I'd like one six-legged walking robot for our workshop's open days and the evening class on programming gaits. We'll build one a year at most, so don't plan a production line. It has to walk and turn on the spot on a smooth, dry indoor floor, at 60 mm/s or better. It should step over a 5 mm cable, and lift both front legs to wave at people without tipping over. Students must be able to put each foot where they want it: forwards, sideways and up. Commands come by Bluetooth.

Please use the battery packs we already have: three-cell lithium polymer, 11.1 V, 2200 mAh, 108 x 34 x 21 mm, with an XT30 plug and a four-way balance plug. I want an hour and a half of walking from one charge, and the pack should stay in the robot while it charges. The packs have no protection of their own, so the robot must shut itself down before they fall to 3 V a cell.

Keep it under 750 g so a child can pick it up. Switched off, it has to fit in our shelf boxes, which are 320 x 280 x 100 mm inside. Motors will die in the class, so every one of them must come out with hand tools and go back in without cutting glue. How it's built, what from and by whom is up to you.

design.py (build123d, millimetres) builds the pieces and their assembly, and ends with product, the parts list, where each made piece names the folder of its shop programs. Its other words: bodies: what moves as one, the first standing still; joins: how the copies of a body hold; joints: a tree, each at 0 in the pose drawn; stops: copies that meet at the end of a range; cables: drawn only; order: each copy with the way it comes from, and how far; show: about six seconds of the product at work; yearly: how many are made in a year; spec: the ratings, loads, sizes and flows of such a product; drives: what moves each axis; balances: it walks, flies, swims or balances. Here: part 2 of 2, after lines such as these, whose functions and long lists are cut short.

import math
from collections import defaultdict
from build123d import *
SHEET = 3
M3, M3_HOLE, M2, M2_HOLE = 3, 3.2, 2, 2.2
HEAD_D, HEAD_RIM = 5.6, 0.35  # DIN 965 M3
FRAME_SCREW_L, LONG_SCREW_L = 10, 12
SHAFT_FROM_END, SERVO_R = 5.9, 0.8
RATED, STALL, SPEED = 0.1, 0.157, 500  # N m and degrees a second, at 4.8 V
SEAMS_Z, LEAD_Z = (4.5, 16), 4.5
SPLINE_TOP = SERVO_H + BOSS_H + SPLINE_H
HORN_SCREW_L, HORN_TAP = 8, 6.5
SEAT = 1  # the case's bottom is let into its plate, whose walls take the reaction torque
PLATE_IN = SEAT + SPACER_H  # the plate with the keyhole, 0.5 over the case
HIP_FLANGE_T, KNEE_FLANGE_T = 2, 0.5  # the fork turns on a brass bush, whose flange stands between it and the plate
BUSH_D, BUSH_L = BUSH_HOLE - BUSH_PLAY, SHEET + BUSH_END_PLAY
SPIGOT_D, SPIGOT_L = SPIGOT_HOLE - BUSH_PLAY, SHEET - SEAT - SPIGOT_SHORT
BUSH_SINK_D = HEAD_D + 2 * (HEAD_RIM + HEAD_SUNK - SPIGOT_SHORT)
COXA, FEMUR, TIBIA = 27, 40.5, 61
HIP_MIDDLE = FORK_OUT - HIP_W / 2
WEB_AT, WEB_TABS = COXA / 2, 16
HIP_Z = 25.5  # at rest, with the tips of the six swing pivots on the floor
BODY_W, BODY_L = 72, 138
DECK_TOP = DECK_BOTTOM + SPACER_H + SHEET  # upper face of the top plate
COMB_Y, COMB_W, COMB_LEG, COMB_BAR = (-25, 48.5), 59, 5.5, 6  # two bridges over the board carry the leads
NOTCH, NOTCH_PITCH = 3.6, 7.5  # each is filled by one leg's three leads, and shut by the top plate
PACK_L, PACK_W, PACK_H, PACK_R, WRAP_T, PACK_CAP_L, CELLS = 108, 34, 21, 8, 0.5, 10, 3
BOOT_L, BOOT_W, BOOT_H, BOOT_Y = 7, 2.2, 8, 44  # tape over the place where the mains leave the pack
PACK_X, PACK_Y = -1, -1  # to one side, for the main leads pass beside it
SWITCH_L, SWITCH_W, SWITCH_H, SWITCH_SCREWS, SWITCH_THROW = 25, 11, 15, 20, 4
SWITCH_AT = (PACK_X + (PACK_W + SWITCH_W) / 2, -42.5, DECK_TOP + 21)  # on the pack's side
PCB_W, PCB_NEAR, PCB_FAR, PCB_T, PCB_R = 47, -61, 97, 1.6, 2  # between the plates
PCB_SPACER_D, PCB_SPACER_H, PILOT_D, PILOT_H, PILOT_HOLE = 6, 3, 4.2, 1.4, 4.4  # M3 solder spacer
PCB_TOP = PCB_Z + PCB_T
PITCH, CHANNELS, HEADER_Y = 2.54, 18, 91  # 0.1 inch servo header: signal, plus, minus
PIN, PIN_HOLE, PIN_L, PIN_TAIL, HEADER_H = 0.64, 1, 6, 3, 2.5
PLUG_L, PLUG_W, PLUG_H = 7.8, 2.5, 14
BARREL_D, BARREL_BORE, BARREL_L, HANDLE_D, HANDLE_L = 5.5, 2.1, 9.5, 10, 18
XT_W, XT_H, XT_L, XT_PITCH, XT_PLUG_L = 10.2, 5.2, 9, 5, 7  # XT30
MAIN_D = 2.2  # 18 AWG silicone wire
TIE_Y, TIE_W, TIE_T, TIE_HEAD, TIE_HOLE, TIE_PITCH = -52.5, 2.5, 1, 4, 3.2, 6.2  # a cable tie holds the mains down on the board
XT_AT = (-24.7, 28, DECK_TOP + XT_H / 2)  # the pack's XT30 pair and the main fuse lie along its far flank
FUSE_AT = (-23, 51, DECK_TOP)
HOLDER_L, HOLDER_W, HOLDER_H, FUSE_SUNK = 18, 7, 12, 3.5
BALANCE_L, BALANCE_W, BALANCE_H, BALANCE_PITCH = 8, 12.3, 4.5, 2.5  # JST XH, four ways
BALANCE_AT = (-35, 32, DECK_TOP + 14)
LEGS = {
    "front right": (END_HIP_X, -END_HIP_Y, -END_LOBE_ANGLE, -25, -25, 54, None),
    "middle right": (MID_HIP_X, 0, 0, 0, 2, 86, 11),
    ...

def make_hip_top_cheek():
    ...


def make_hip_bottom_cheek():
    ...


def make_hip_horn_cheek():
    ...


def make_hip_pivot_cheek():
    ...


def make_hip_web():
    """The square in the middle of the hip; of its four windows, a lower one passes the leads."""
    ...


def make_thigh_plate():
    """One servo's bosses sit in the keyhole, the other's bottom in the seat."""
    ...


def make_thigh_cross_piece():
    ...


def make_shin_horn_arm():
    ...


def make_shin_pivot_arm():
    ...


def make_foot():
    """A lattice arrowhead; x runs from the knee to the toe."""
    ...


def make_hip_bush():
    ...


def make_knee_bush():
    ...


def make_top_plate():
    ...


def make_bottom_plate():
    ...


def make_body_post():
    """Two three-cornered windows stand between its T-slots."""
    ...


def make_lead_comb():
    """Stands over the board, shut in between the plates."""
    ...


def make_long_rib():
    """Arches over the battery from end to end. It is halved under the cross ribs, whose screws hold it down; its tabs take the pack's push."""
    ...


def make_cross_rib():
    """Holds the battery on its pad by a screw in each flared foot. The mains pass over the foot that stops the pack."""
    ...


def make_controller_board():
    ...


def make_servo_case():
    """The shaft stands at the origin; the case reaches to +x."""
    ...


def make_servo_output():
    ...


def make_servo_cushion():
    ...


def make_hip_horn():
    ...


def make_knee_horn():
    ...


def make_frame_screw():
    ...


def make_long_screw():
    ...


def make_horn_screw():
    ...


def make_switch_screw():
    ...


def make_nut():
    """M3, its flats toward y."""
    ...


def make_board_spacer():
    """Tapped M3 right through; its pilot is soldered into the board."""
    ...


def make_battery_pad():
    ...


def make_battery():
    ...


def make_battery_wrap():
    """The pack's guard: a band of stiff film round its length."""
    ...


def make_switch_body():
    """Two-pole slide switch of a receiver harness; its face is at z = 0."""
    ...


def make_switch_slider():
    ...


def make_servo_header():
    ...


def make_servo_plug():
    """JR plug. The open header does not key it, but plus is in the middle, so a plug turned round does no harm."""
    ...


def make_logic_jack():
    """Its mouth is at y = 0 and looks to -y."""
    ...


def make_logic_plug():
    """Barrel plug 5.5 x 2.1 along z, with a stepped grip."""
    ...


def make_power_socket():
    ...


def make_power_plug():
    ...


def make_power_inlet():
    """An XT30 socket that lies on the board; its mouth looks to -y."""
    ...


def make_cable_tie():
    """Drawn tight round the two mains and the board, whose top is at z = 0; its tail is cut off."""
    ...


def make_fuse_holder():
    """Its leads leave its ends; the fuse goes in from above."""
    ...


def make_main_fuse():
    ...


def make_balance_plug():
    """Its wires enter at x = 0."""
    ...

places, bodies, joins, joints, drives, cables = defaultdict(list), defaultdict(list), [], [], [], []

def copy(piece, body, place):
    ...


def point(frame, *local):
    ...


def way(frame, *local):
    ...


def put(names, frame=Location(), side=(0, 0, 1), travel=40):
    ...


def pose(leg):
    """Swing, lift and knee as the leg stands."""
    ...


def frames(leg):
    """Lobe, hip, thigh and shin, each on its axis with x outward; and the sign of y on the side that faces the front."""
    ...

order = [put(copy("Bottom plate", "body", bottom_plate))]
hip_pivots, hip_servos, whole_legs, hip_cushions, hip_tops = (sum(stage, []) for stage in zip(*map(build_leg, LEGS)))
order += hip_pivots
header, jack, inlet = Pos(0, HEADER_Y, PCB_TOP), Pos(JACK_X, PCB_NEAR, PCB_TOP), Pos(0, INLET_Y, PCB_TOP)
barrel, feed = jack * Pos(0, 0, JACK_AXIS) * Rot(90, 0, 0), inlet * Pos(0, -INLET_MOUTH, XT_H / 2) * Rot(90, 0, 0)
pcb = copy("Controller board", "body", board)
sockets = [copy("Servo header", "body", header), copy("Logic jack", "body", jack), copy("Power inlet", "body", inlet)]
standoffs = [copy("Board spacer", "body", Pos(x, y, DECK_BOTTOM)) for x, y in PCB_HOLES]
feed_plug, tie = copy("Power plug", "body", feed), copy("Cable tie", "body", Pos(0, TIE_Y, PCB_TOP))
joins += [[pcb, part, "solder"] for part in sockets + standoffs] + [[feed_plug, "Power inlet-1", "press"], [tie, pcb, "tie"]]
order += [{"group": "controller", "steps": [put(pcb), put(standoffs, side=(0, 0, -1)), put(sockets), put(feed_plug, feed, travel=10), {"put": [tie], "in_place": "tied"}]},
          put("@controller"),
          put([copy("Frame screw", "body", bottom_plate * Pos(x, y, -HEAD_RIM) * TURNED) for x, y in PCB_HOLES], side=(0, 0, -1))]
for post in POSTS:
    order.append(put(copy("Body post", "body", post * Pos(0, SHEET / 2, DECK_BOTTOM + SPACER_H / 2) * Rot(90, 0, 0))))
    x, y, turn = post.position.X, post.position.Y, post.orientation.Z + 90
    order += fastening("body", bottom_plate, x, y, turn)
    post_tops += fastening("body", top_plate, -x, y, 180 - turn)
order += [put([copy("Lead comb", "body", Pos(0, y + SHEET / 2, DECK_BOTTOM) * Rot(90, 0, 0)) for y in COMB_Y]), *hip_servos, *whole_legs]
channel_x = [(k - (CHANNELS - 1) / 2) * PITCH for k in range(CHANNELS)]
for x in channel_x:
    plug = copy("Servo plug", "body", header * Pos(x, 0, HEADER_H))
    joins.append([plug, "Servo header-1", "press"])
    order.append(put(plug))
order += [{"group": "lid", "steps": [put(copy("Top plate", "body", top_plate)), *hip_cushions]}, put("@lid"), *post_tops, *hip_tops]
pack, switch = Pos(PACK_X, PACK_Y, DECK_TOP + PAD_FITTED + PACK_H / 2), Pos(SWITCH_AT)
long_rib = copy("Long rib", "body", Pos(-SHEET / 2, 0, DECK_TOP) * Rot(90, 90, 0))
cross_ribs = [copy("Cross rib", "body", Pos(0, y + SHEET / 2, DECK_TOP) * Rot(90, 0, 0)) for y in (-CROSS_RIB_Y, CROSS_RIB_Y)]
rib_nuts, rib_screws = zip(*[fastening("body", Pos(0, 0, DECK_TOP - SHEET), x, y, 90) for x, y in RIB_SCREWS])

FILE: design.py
order += [put(copy("Battery pad", "body", Pos(PACK_X, PACK_Y, DECK_TOP))), put([copy("Battery", "body", pack), copy("Battery wrap", "body", pack)]),
          {"group": "cage", "steps": [put(long_rib), put(cross_ribs), *rib_nuts]}, put("@cage"), *[{**step, "travel": 45} for step in rib_screws],
          put([copy("Switch body", "body", switch), copy("Switch slider", "switch slider", switch * Pos(0, SWITCH_THROW / 2))]),
          put([copy("Switch screw", "body", switch * Pos(0, y * SWITCH_SCREWS / 2)) for y in (-1, 1)])]
joints.append({"name": "main switch", "type": "slide", "on": "body", "moves": "switch slider", "at": list(SWITCH_AT), "axis": [0, -1, 0],
               "range": [0, SWITCH_THROW], "holds_by": ["Switch slider-1", "Switch body-1"]})
joins += [[long_rib, rib, "glue"] for rib in cross_ribs] + [["Battery pad-1", "Top plate-1", "glue"]]
joins.append(["Switch body-1", "Battery-1", "glue"])  # hook-and-loop tape

# Plugs and fuse of the supply
socket, holder = Pos(XT_AT) * Rot(90, 0, 0), Pos(FUSE_AT)
balance = Pos(BALANCE_AT) * Rot(0, 0, 165) * Rot(0, -10, 0) * Rot(-75, 0, 0)  # it hangs on its wires
pack_plug = copy("Power plug", "body", socket)
order += [put(copy("Logic plug", "body", barrel), barrel),
          put(copy("Fuse holder", "body", holder), side=(-1, 0, 2)), put(copy("Main fuse", "body", holder * Pos(0, 0, HOLDER_H - FUSE_SUNK))),
          {"group": "pack connector", "steps": [put(copy("Power socket", "body", socket)), put(pack_plug, socket, travel=10)]}, put("@pack connector"),
          put(copy("Balance plug", "body", balance))]
joins += [["Logic plug-1", "Logic jack-1", "press"], [pack_plug, "Power socket-1", "press"], ["Main fuse-1", "Fuse holder-1", "press"]]
joins += [[part, "Top plate-1", "glue"] for part in ("Power socket-1", "Fuse holder-1")]  # hook-and-loop tape: they are lifted out to part the XT30


# Electrics
#   Pack, a plain 3S LiPo, 11.1 V: red and black mains to an XT30 plug, and four balance wires to theirs. Both take the balance charger.
#   Main supply, 11.1 V, 7.2 A at most from a low pack: XT30 socket, 10 A blade fuse right behind it, first pole of the slide switch (10 A),
#   which is the only stop, and the board's one inlet, a keyed XT30 with a cable tie before it. The black main is the only return.
#   Servo rails, 3 x 5 V 5 A: each has its own 4 A fuse and step-down converter, and feeds two legs by six columns of the header.
#   18 servos, 0.7 A each when they start or stall, so 4.2 A a rail and 12.6 A in all; walking takes about 2.4 A in all.
#   Motor, potentiometer and driver are in the case; one lead of three cores each runs to the header
#   (orange: pulse from the Nano, red: 5 V, brown: ground). No brakes, fans or other sensors.
#   Logic rail, 11.1 V 0.1 A: branched off on the board by a 0.5 A fuse, out through the barrel plug and its black two-core lead to the switch's
#   second pole and back, then diode, cut-off, and the Nano's own 5 V and 3.3 V regulators. That lead has no ground core.
#   Either pole stops the servos.
#   Under 9.9 V the cut-off drops the logic rail, and with it the three converters; it lets them start again from 10.8 V.
#   The 250 mm leads are cut to length; those of the front and middle knees are lengthened by a soldered splice
CORE_D, LOGIC_D, BALANCE_D = 1.2, 3, 1.3
CORES = ("#e8921a plastic", "#c0281e plastic", "#5a2c1a plastic")
LANE_Z = DECK_TOP - SHEET - NOTCH / 2  # the leads run on edge under the top plate
BIGHT_Y = (-52, 2, 26)  # where the front, middle and rear legs' leads turn into their lanes
BIGHT_DEPTH = 8  # the front and middle legs' leads run forward by so much over the board before they turn
LOOPS = [(-21, 83, 50), (-20, 82, 45), (-17, 82, 48), (-14, 82, 46), (-11, 83, 53), (-8, 82, 48), (-6, 84, 56), (-3, 82, 51), (0, 83, 57),
         (3, 83, 54), (2, 83, 48), (5, 85, 57), (7, 83, 45), (10, 82, 42), (13, 82, 44), (16, 82, 41), (18, 82, 43), (20, 82, 41)]  # crowns of the tangle of spare length
X, Y, Z = (1, 0, 0), (0, 1, 0), (0, 0, 1)


def wire(d, finish, stations):
    cables.append({"d": d, "finish": finish, "through": [["body", list(at), way(Location(), *along)] for at, along in stations]})


def ribbon(stations, plug, hand):
    """Three cores side by side. Each station: body, frame, sign of y, place, direction, and the way the cores lie."""
    for k, finish in zip((-1, 0, 1), CORES):
        through = []
        for body, frame, sign, at, along, across in stations:
            at, along, across = (Vector(v[0], sign * v[1], v[2]) for v in (at, along, across))
            side = (across - along.normalized() * across.dot(along.normalized())).normalized()
            through.append([body, point(frame, *(at + side * hand * k * CORE_D)), way(frame, *along)])
        cables.append({"d": CORE_D, "finish": finish, "through": through + [["body", point(plug, 0, k * PITCH, 0), [0, 0, -1]]]})


def lay_leads(leg):
    """From each servo through the hip's web, along the hip servo, down the body and in a loop over to its plug.
    The combs hold it in the body; it slides in the web's window, and the bight before its first comb gives the length that the joints draw."""
    lobe, hip, thigh, _, front = frames(leg)
    row = ("front", "middle", "rear").index(leg.split()[0])
    hip_body, thigh_body, flank = f"{leg} hip", f"{leg} thigh", 1 if row == 2 else -1
    outlet, middle, lift = SHAFT_FROM_END - 0.5, HIP_MIDDLE - LEAD_Z, pose(leg)[1]
    on_thigh = lambda *v: (thigh_body, thigh, front, *v)
    on_hip = lambda *v: (hip_body, hip, front * flank, *v)
    on_lobe = lambda *v: ("body", lobe, front * flank, *v)
    in_body = lambda at, along, across: ("body", Location(), 1, (-front * at[0], *at[1:]), (-front * along[0], *along[1:]), across)
    aside, inward = (19, -0.9) if row == 1 else (7, 0)  # the middle legs' leads leave the driver's way to the cage's screws free
    crossing = [on_thigh((-10.5, -2, -lift / 40), (0, 1, 0.2 - lift / 150), Z)] * (row == 2)  # the rear legs' leads pass in front of the hip servo
    raised = [on_hip((COXA + 3, -2, -9.5), (-1, 0.7, -0.2), (0, -flank, 0))] * (lift > 80)  # round the end of the lift servo
    leads = {
        "swing": [on_lobe((outlet, 0, -middle), (1, 0.6, 0), Z), on_lobe((8, 5, -middle), (-0.1, 1, 0), Z), on_lobe((1, 10.5, -middle), (-1, 0.1, 0), Z),
                  on_lobe((-19.5, aside, -1.5), (-1, inward, -0.1), Z)],
        "knee": [on_thigh((FEMUR + outlet, PLATE_IN + SEAT - HIP_MIDDLE - LEAD_Z, 0), (1, -0.3, -0.1), Z), on_thigh((FEMUR + 9.5, 1, -4), (0, -1, -1), (0, -1, 0.6)),
                 on_thigh((FEMUR - 9, 0.5, -8), (-1, 0.7, 0.6), (0, -1, 0)),
                 on_thigh((FEMUR / 2, 7.5, -10), (-1, 0, 0), (0, -1, 0)), on_thigh((7, 7, -7.5), (-1, -0.1, lift / 150 - 0.8), (0, -1, 0)), *raised,
                 on_hip((WEB_AT, 9.5, -12), (-1, 0.4, 0.6), (0, -flank, 0.4 * flank)), on_lobe((-15, aside, -2), (-1, inward, 0.2), (0, 0, flank))],
        "lift": [on_thigh((-outlet, -middle, 0), (-1, 0.3 * (row == 2), lift / 300), Z), *crossing,
                 on_hip((WEB_AT, 9, -8.5), (-1, 0.3, lift / 120 - 0.3), (0, -0.8, 1)), on_lobe((-14.5, aside, 1), (-1, inward, -0.7), Z)],
    }
    for k, stations in enumerate(leads.values()):
        lane = CHANNELS // 2 + 3 * row + k
        x, y, up = (row + 0.5) * NOTCH_PITCH + (k - 1) * CORE_D, BIGHT_Y[row] + k * PITCH, (0, 0, math.copysign(1, stations[-1][-1][2]))
        if row == 2:  # round the end of the side post
            stations += [in_body((27.3, y + 10.5, 15.5 + k), (-0.1, -1, -0.1), up), in_body((x + 4, y, LANE_Z - 2.5), (-1, 0.4, 0.6), up)]
        else:  # up, and over the board's parts
            stations += [in_body((PCB_W / 2, y + BIGHT_DEPTH, LANE_Z - 2), (-1, -1 if row else -0.3, 0.4), up), in_body((x + 4, y, LANE_Z - 0.5), (-1, 0.4, 0.1), up)]
        stations.append(in_body((x, y + 5.5, LANE_Z), Y, up))
        stations += [in_body((x, comb + SHEET, LANE_Z), Y, up) for comb in COMB_Y if comb > y]
        stations.append(in_body((x, BODY_L / 2, LANE_Z), Y, up))
        channel = lane if front < 0 else CHANNELS - 1 - lane
        stations.append(("body", Location(), 1, LOOPS[channel], (0, 1, -0.1), (-up[2], 0, -0.4 * up[2])))
        ribbon(stations, header * Pos(channel_x[channel], 0, HEADER_H + PLUG_H), up[2])


for leg in LEGS:
    lay_leads(leg)

switch_far, switch_near = SWITCH_AT[1] + SWITCH_L / 2, SWITCH_AT[1] - SWITCH_L / 2
RED, BLACK, POLE = "#d0382a plastic", "black plastic", XT_PITCH / 2
boot_x, boot_y = PACK_X - (PACK_W + BOOT_W) / 2 - 0.1, PACK_Y + BOOT_Y - BOOT_L / 2
wire(MAIN_D, RED, [((boot_x, boot_y, 59), (0, -1, 0)), ((-19.6, 22, 58), (0, -1, -0.15)), ((-20.6, 13, 49.5), (-0.1, 0, -1)), (point(socket, POLE, 0, XT_PLUG_L), Y)])
wire(MAIN_D, BLACK, [((boot_x, boot_y, 56.5), (0, -1, 0)), ((-21, 22, 55.3), (-0.2, -1, -0.1)), ((-24.5, 14, 48), (-0.35, 0, -1)), (point(socket, -POLE, 0, XT_PLUG_L), Y)])
wire(MAIN_D, RED, [(point(socket, POLE, 0, -XT_L), Y), (point(holder, 0, -HOLDER_L / 2, XT_H / 2), Y)])
for finish, start, drop in ((RED, [(point(holder, 0, HOLDER_L / 2, XT_H / 2), Y)], 0), (BLACK, [(point(socket, -POLE, 0, -XT_L), Y), ((-27.8, 44, 40.5), Y), ((-27.8, 58, 39.8), Y)], 2.5)):
    wire(MAIN_D, finish, [*start, ((-15.5 - drop, 67, 42.3 - drop), X), ((0, 65.5, 42.3 - drop), (1, -0.3, 0)), ((17, 59, 43.5 - drop), (1, -0.2, 0.2)),
                          ((25.5, 50, 47.5 - drop), (0, -1, 0.3)), ((20.5, 33, 51.5 - drop), (-0.3, -1, 0.15)), ((18.3, 12, 55.5 - drop), (0, -1, 0)),
                          ((18.3, -10, 55.5 - drop), (0, -1, 0)), ((23.5, switch_far, 55.5 - drop), (0.1, -1, 0))])
minus, plus = ([((side * MAIN_D / 2, TIE_Y, PCB_TOP + MAIN_D / 2), Y), ((side * 1.8, -48.5, 20), (side * 0.35, 1, 0.37)), (point(feed, side * POLE, 0, XT_PLUG_L), Y)]
               for side in (-1, 1))
wire(MAIN_D, RED, [((23.5, switch_near, 52.5), (-0.3, -1, 0)), ((18, -68.5, 47.5), (-0.3, -1, -0.7)), ((15, -72.5, 39), (-0.3, 0.1, -1)),
                   ((12, -65, 31), (-0.45, 1, -0.7)), ((4.5, -58.7, 22.6), (-1, 0.75, -1)), *plus])
wire(MAIN_D, BLACK, [((24.5, switch_near, 47.5), (-0.2, -1, -0.2)), ((13.5, -67.5, 42), (-1, -0.5, -0.15)), ((-2, -72.5, 37.5), (-1, -0.1, -0.4)),
                     ((-12, -65, 30), (0, 1, -1)), ((-5, -58.8, 22), (1, 0.6, -0.7)), *minus])
wire(LOGIC_D, BLACK, [((19, switch_near, 53.5), (-0.4, -1, 0)), ((12.5, -70, 50), (-0.35, -1, -0.35)), ((9, -92, 47.5), (0.2, -1, -0.3)),
                      ((15.5, -103, 33.5), (1, 0.2, -1.6)), ((20.5, -92.5, 23.5), (0, 1, -0.2)), (point(barrel, 0, 0, HANDLE_L), Y)])
for k, finish in zip((-1.5, -0.5, 0.5, 1.5), (BLACK, "white plastic", "#d8cc30 plastic", RED)):
    wire(BALANCE_D, finish, [((PACK_X - PACK_W / 2, 38 - k, 50.5 - 1.2 * k), (-1, -1, 0)), (point(balance, 0, k * BALANCE_PITCH, 0), way(balance, 1, 0, 0))])

# The legs are drawn in and spread only while the body lies on the floor; it rises and sinks on the four end feet, at their stance reach.
RIDE = 15  # the standing legs lift the body by so much
STANCE_REACH = {"front": 55, "middle": 47, "rear": 55}  # a middle foot bears half the weight, and is drawn in to keep under RATED
STRIDE, STEP_H, TURN, BRACE = 32, 10, 8, 15  # TURN: degrees about the body's centre; BRACE: the middle feet step ahead of the centre of mass for the wave
TRIPOD, LIFTED, BEAT = ("front right", "middle left", "rear right"), {"lifted": True}, 0.2
PLANTED, TUCKED = {"ride": 0}, {"ride": 0, "lifted": True, "reach": 65}  # with the body on the floor


def joint_values(leg, *angles):
    return {f"{leg} {joint}": round(to - now, 1) for joint, to, now in zip(("swing", "lift", "knee"), angles, pose(leg))}


def reach_to(leg, ahead=0, turned=0, lifted=False, ride=RIDE, reach=None):
    """The three joint values that put the toe so far ahead of its place in the stance, or so many degrees round the body's centre."""
    x, y, _, middle, *_ = LEGS[leg]
    stance = Vector(x, y) + Vector(reach or STANCE_REACH[leg.split()[0]], 0).rotate(Axis.Z, middle)
    toe = stance.rotate(Axis.Z, turned) - Vector(x, y + ahead)
    out, down = toe.length - COXA, HIP_Z + ride - STEP_H * lifted
    knee = -math.acos((out**2 + down**2 - FEMUR**2 - TIBIA**2) / (2 * FEMUR * TIBIA))
    lift = math.atan2(-down, out) - math.atan2(TIBIA * math.sin(knee), FEMUR + TIBIA * math.cos(knee))
    swing = middle + (math.degrees(math.atan2(toe.Y, toe.X)) - middle + 180) % 360 - 180
    return joint_values(leg, swing, math.degrees(lift), math.degrees(knee))


def gait(first, second, seconds=BEAT):
    """Both tripods in one move."""
    return {"move": {joint: value for leg in LEGS for joint, value in reach_to(leg, **(first if leg in TRIPOD else second)).items()}, "seconds": seconds}


def cycle(word, amount):
    on, back = {word: amount}, {word: -amount}
    return [gait(LIFTED, {}), gait(on, back), gait({}, LIFTED), gait(back, on)]


def middle_feet(**where):
    return {"move": {**reach_to("middle right", **where), **reach_to("middle left", **where)}, "seconds": BEAT}


def crouch(seconds):
    return {"move": {**gait(PLANTED, PLANTED)["move"], **middle_feet(**TUCKED)["move"]}, "seconds": seconds}


wave = {**joint_values("front right", -65, 45, 0), **joint_values("front left", 245, 45, 0)}
show = [gait(TUCKED, TUCKED, 2 * BEAT), crouch(BEAT), gait({}, {}, 2 * BEAT),
        *cycle("ahead", STRIDE / 2) * 2, *cycle("turned", TURN), gait(LIFTED, {}), gait({}, {}),
        middle_feet(lifted=True), middle_feet(ahead=BRACE), {"move": wave, "seconds": 3 * BEAT},
        {"move": {**reach_to("front right"), **reach_to("front left")}, "seconds": 3 * BEAT},
        crouch(2 * BEAT), gait(TUCKED, TUCKED), {"move": dict.fromkeys(gait({}, {})["move"], 0), "seconds": 2 * BEAT}]


def routed(folder):
    return {"folder": folder, "material": "MDF", "finish": "MDF"}


def turned(folder, flange_t):
    return {"folder": folder, "material": "brass C360", "finish": "brass", "threads": [thread(False, M3, 0.5, (BUSH_SINK_D - M3) / 2 - SPIGOT_L, flange_t + BUSH_L)]}


def thread(male, d, pitch, start, end, y=0):
    return {"male": male, "d": d, "pitch": pitch, "from": [0, y, start], "to": [0, y, end]}


SERVO = "Hextronik HXT900 micro servo 4.8-6 V 0.157 N m, flanges cut off"
BATTERY = "LiPo battery 3S 11.1 V 2200 mAh 25C for models, with balance lead"
SWITCH = "two-pole slide switch of a heavy-duty receiver harness 12 V 10 A"
SHANK = -HEAD_RIM - (HEAD_D - M3) / 2

product = {
    "name": "Fibreboard hexapod walking robot",
    "yearly": 1,
    "pieces": {
        **{name: routed(name.lower().replace(" ", "_")) for name in (
            "Top plate", "Bottom plate", "Body post", "Lead comb", "Long rib", "Cross rib", "Hip top cheek", "Hip bottom cheek", "Hip horn cheek",
            "Hip pivot cheek", "Hip web", "Thigh plate", "Thigh cross piece", "Shin horn arm", "Shin pivot arm", "Foot")},
        "Hip bush": turned("hip_bush", HIP_FLANGE_T),
        "Knee bush": turned("knee_bush", KNEE_FLANGE_T),
        "Controller board": {"folder": "controller_board", "material": "FR4", "finish": "black plastic"},
        "Servo case": {"bought": SERVO, "material": "PC", "finish": "#142ca8 plastic", "grams": 8.6},
        "Servo output": {"bought": SERVO, "material": "acetal (POM)", "finish": "white plastic", "grams": 0.4, "threads": [thread(False, M2, 0.4, SPLINE_TOP, SPLINE_TOP - HORN_TAP)]},
        "Servo cushion": {"bought": "EPDM sponge tape 5 x 2, self-adhesive, cut 8 long", "material": "foam", "finish": "black rubber", "grams": 0.02},
        "Hip horn": {"bought": "micro servo horn, one arm, 20 teeth, cut short", "material": "PA6", "finish": "white plastic", "grams": 0.2},
        "Knee horn": {"bought": "micro servo horn, one arm, 20 teeth", "material": "PA6", "finish": "white plastic", "grams": 0.25},
        "Horn screw": {"bought": "washer-head screw M2x8, cross recess", "material": "steel", "finish": "zinc steel", "grams": 0.3, "threads": [thread(True, M2, 0.4, 0, -HORN_SCREW_L)]},
        "Frame screw": {"bought": "DIN965 M3x10 countersunk screw, cross recess", "material": "steel", "finish": "zinc steel", "grams": 0.6, "threads": [thread(True, M3, 0.5, SHANK, -FRAME_SCREW_L)]},
        "Long screw": {"bought": "DIN965 M3x12 countersunk screw, cross recess", "material": "steel", "finish": "zinc steel", "grams": 0.7, "threads": [thread(True, M3, 0.5, SHANK, -LONG_SCREW_L)]},
        "Nut": {"bought": "ISO4032 M3"},
        "Board spacer": {"bought": "solder spacer M3 x 3 for boards, tinned", "material": "steel", "finish": "zinc steel", "grams": 0.55, "threads": [thread(False, M3, 0.5, 0, PCB_SPACER_H + PILOT_H)]},
        "Battery pad": {"bought": "soft open-cell PU foam pad 80 x 30 x 5, self-adhesive", "material": "foam", "finish": "black rubber", "grams": 0.5},
        "Battery": {"bought": BATTERY, "finish": "#4a4442 plastic", "grams": 165},
        "Battery wrap": {"bought": BATTERY, "material": "PVC", "finish": "white plastic", "grams": 5},
        "Switch body": {"bought": SWITCH, "material": "ABS", "finish": "black plastic", "grams": 5, "threads": [thread(False, M2, 0.4, 0, -5.5, y * SWITCH_SCREWS / 2) for y in (-1, 1)]},
        "Switch slider": {"bought": SWITCH, "material": "ABS", "finish": "black plastic", "grams": 0.3},
        "Switch screw": {"bought": "ISO7045 M2x4"},
        "Servo header": {"bought": "pin header 3 x 18, 2.54 mm, 3 A a pin", "finish": "black plastic", "grams": 3.5},
        "Servo plug": {"bought": "JR servo plug, 3 ways, 3 A", "finish": "black plastic", "grams": 0.4},
        "Logic jack": {"bought": "DC jack 5.5 x 2.1 for boards, three pins, 5 A", "finish": "black plastic", "grams": 1.5},
        "Logic plug": {"bought": "DC plug 5.5 x 2.1, 2.5 A", "finish": "black plastic", "grams": 3},
        "Power inlet": {"bought": "XT30PW-M socket for boards, 15 A", "finish": "black plastic", "grams": 1.3},
        "Cable tie": {"bought": "cable tie 2.5 x 100", "material": "PA6", "finish": "black plastic", "grams": 0.1},
        "Fuse holder": {"bought": "in-line holder for a mini blade fuse, 32 V 20 A", "finish": "black plastic", "grams": 3},
        "Main fuse": {"bought": "mini blade fuse 32 V 10 A", "finish": "#c0281e plastic", "grams": 0.6},
        "Power socket": {"bought": "XT30U socket, 15 A", "finish": "black plastic", "grams": 1},
        "Power plug": {"bought": "XT30U plug, 15 A", "finish": "black plastic", "grams": 1},
        "Balance plug": {"bought": "JST XH balance plug, 4 ways", "finish": "white plastic", "grams": 0.3},
    },
    "bodies": dict(bodies),
    "joins": joins,
    "joints": joints,
    "stops": [{"joint": "main switch", "at": at, "between": ["Switch slider-1", "Switch body-1"]} for at in (0, SWITCH_THROW)],
    "drives": drives,
    "balances": True,
    "cables": cables,
    "order": order,
    "show": show,
    "spec": {"grams": 625, "volts": 11.1, "watts": 12, "run_hours": 1.5,
             "loads": [{"joint": "middle left lift", "newton_metres": STALL}, {"joint": "middle left knee", "newton_metres": STALL}]},
}

if __name__ == "__main__":
    def copies(name, piece):
        return [place * piece for place in places[name]]

    assembly = Compound(children=[
        *copies("Bottom plate", make_bottom_plate()),  # Bottom plate
        *copies("Top plate", make_top_plate()),  # Top plate
        *copies("Body post", make_body_post()),  # Body post
        *copies("Lead comb", make_lead_comb()),  # Lead comb
        *copies("Long rib", make_long_rib()),  # Long rib
        *copies("Cross rib", make_cross_rib()),  # Cross rib
        *copies("Hip top cheek", make_hip_top_cheek()),  # Hip top cheek
        *copies("Hip bottom cheek", make_hip_bottom_cheek()),  # Hip bottom cheek
        *copies("Hip horn cheek", make_hip_horn_cheek()),  # Hip horn cheek
        *copies("Hip pivot cheek", make_hip_pivot_cheek()),  # Hip pivot cheek
        *copies("Hip web", make_hip_web()),  # Hip web
        *copies("Thigh plate", make_thigh_plate()),  # Thigh plate
        *copies("Thigh cross piece", make_thigh_cross_piece()),  # Thigh cross piece
        *copies("Shin horn arm", make_shin_horn_arm()),  # Shin horn arm
        *copies("Shin pivot arm", make_shin_pivot_arm()),  # Shin pivot arm
        *copies("Foot", make_foot()),  # Foot
        *copies("Controller board", make_controller_board()),  # Controller board
        *copies("Servo case", make_servo_case()),  # Servo case
        *copies("Servo output", make_servo_output()),  # Servo output
        *copies("Servo cushion", make_servo_cushion()),  # Servo cushion
        *copies("Hip horn", make_hip_horn()),  # Hip horn
        *copies("Knee horn", make_knee_horn()),  # Knee horn
        *copies("Horn screw", make_horn_screw()),  # Horn screw
        *copies("Frame screw", make_frame_screw()),  # Frame screw
        *copies("Long screw", make_long_screw()),  # Long screw
        *copies("Nut", make_nut()),  # Nut
        *copies("Hip bush", make_hip_bush()),  # Hip bush
        *copies("Knee bush", make_knee_bush()),  # Knee bush
        *copies("Board spacer", make_board_spacer()),  # Board spacer
        *copies("Battery pad", make_battery_pad()),  # Battery pad
        *copies("Battery", make_battery()),  # Battery
        *copies("Battery wrap", make_battery_wrap()),  # Battery wrap
        *copies("Switch body", make_switch_body()),  # Switch body
        *copies("Switch slider", make_switch_slider()),  # Switch slider
        *copies("Switch screw", make_switch_screw()),  # Switch screw
        *copies("Servo header", make_servo_header()),  # Servo header
        *copies("Servo plug", make_servo_plug()),  # Servo plug
        *copies("Logic jack", make_logic_jack()),  # Logic jack
        *copies("Logic plug", make_logic_plug()),  # Logic plug
        *copies("Power inlet", make_power_inlet()),  # Power inlet
        *copies("Cable tie", make_cable_tie()),  # Cable tie
        *copies("Fuse holder", make_fuse_holder()),  # Fuse holder
        *copies("Main fuse", make_main_fuse()),  # Main fuse
        *copies("Power socket", make_power_socket()),  # Power socket
        *copies("Power plug", make_power_plug()),  # Power plug
        *copies("Balance plug", make_balance_plug()),  # Balance plug
    ])
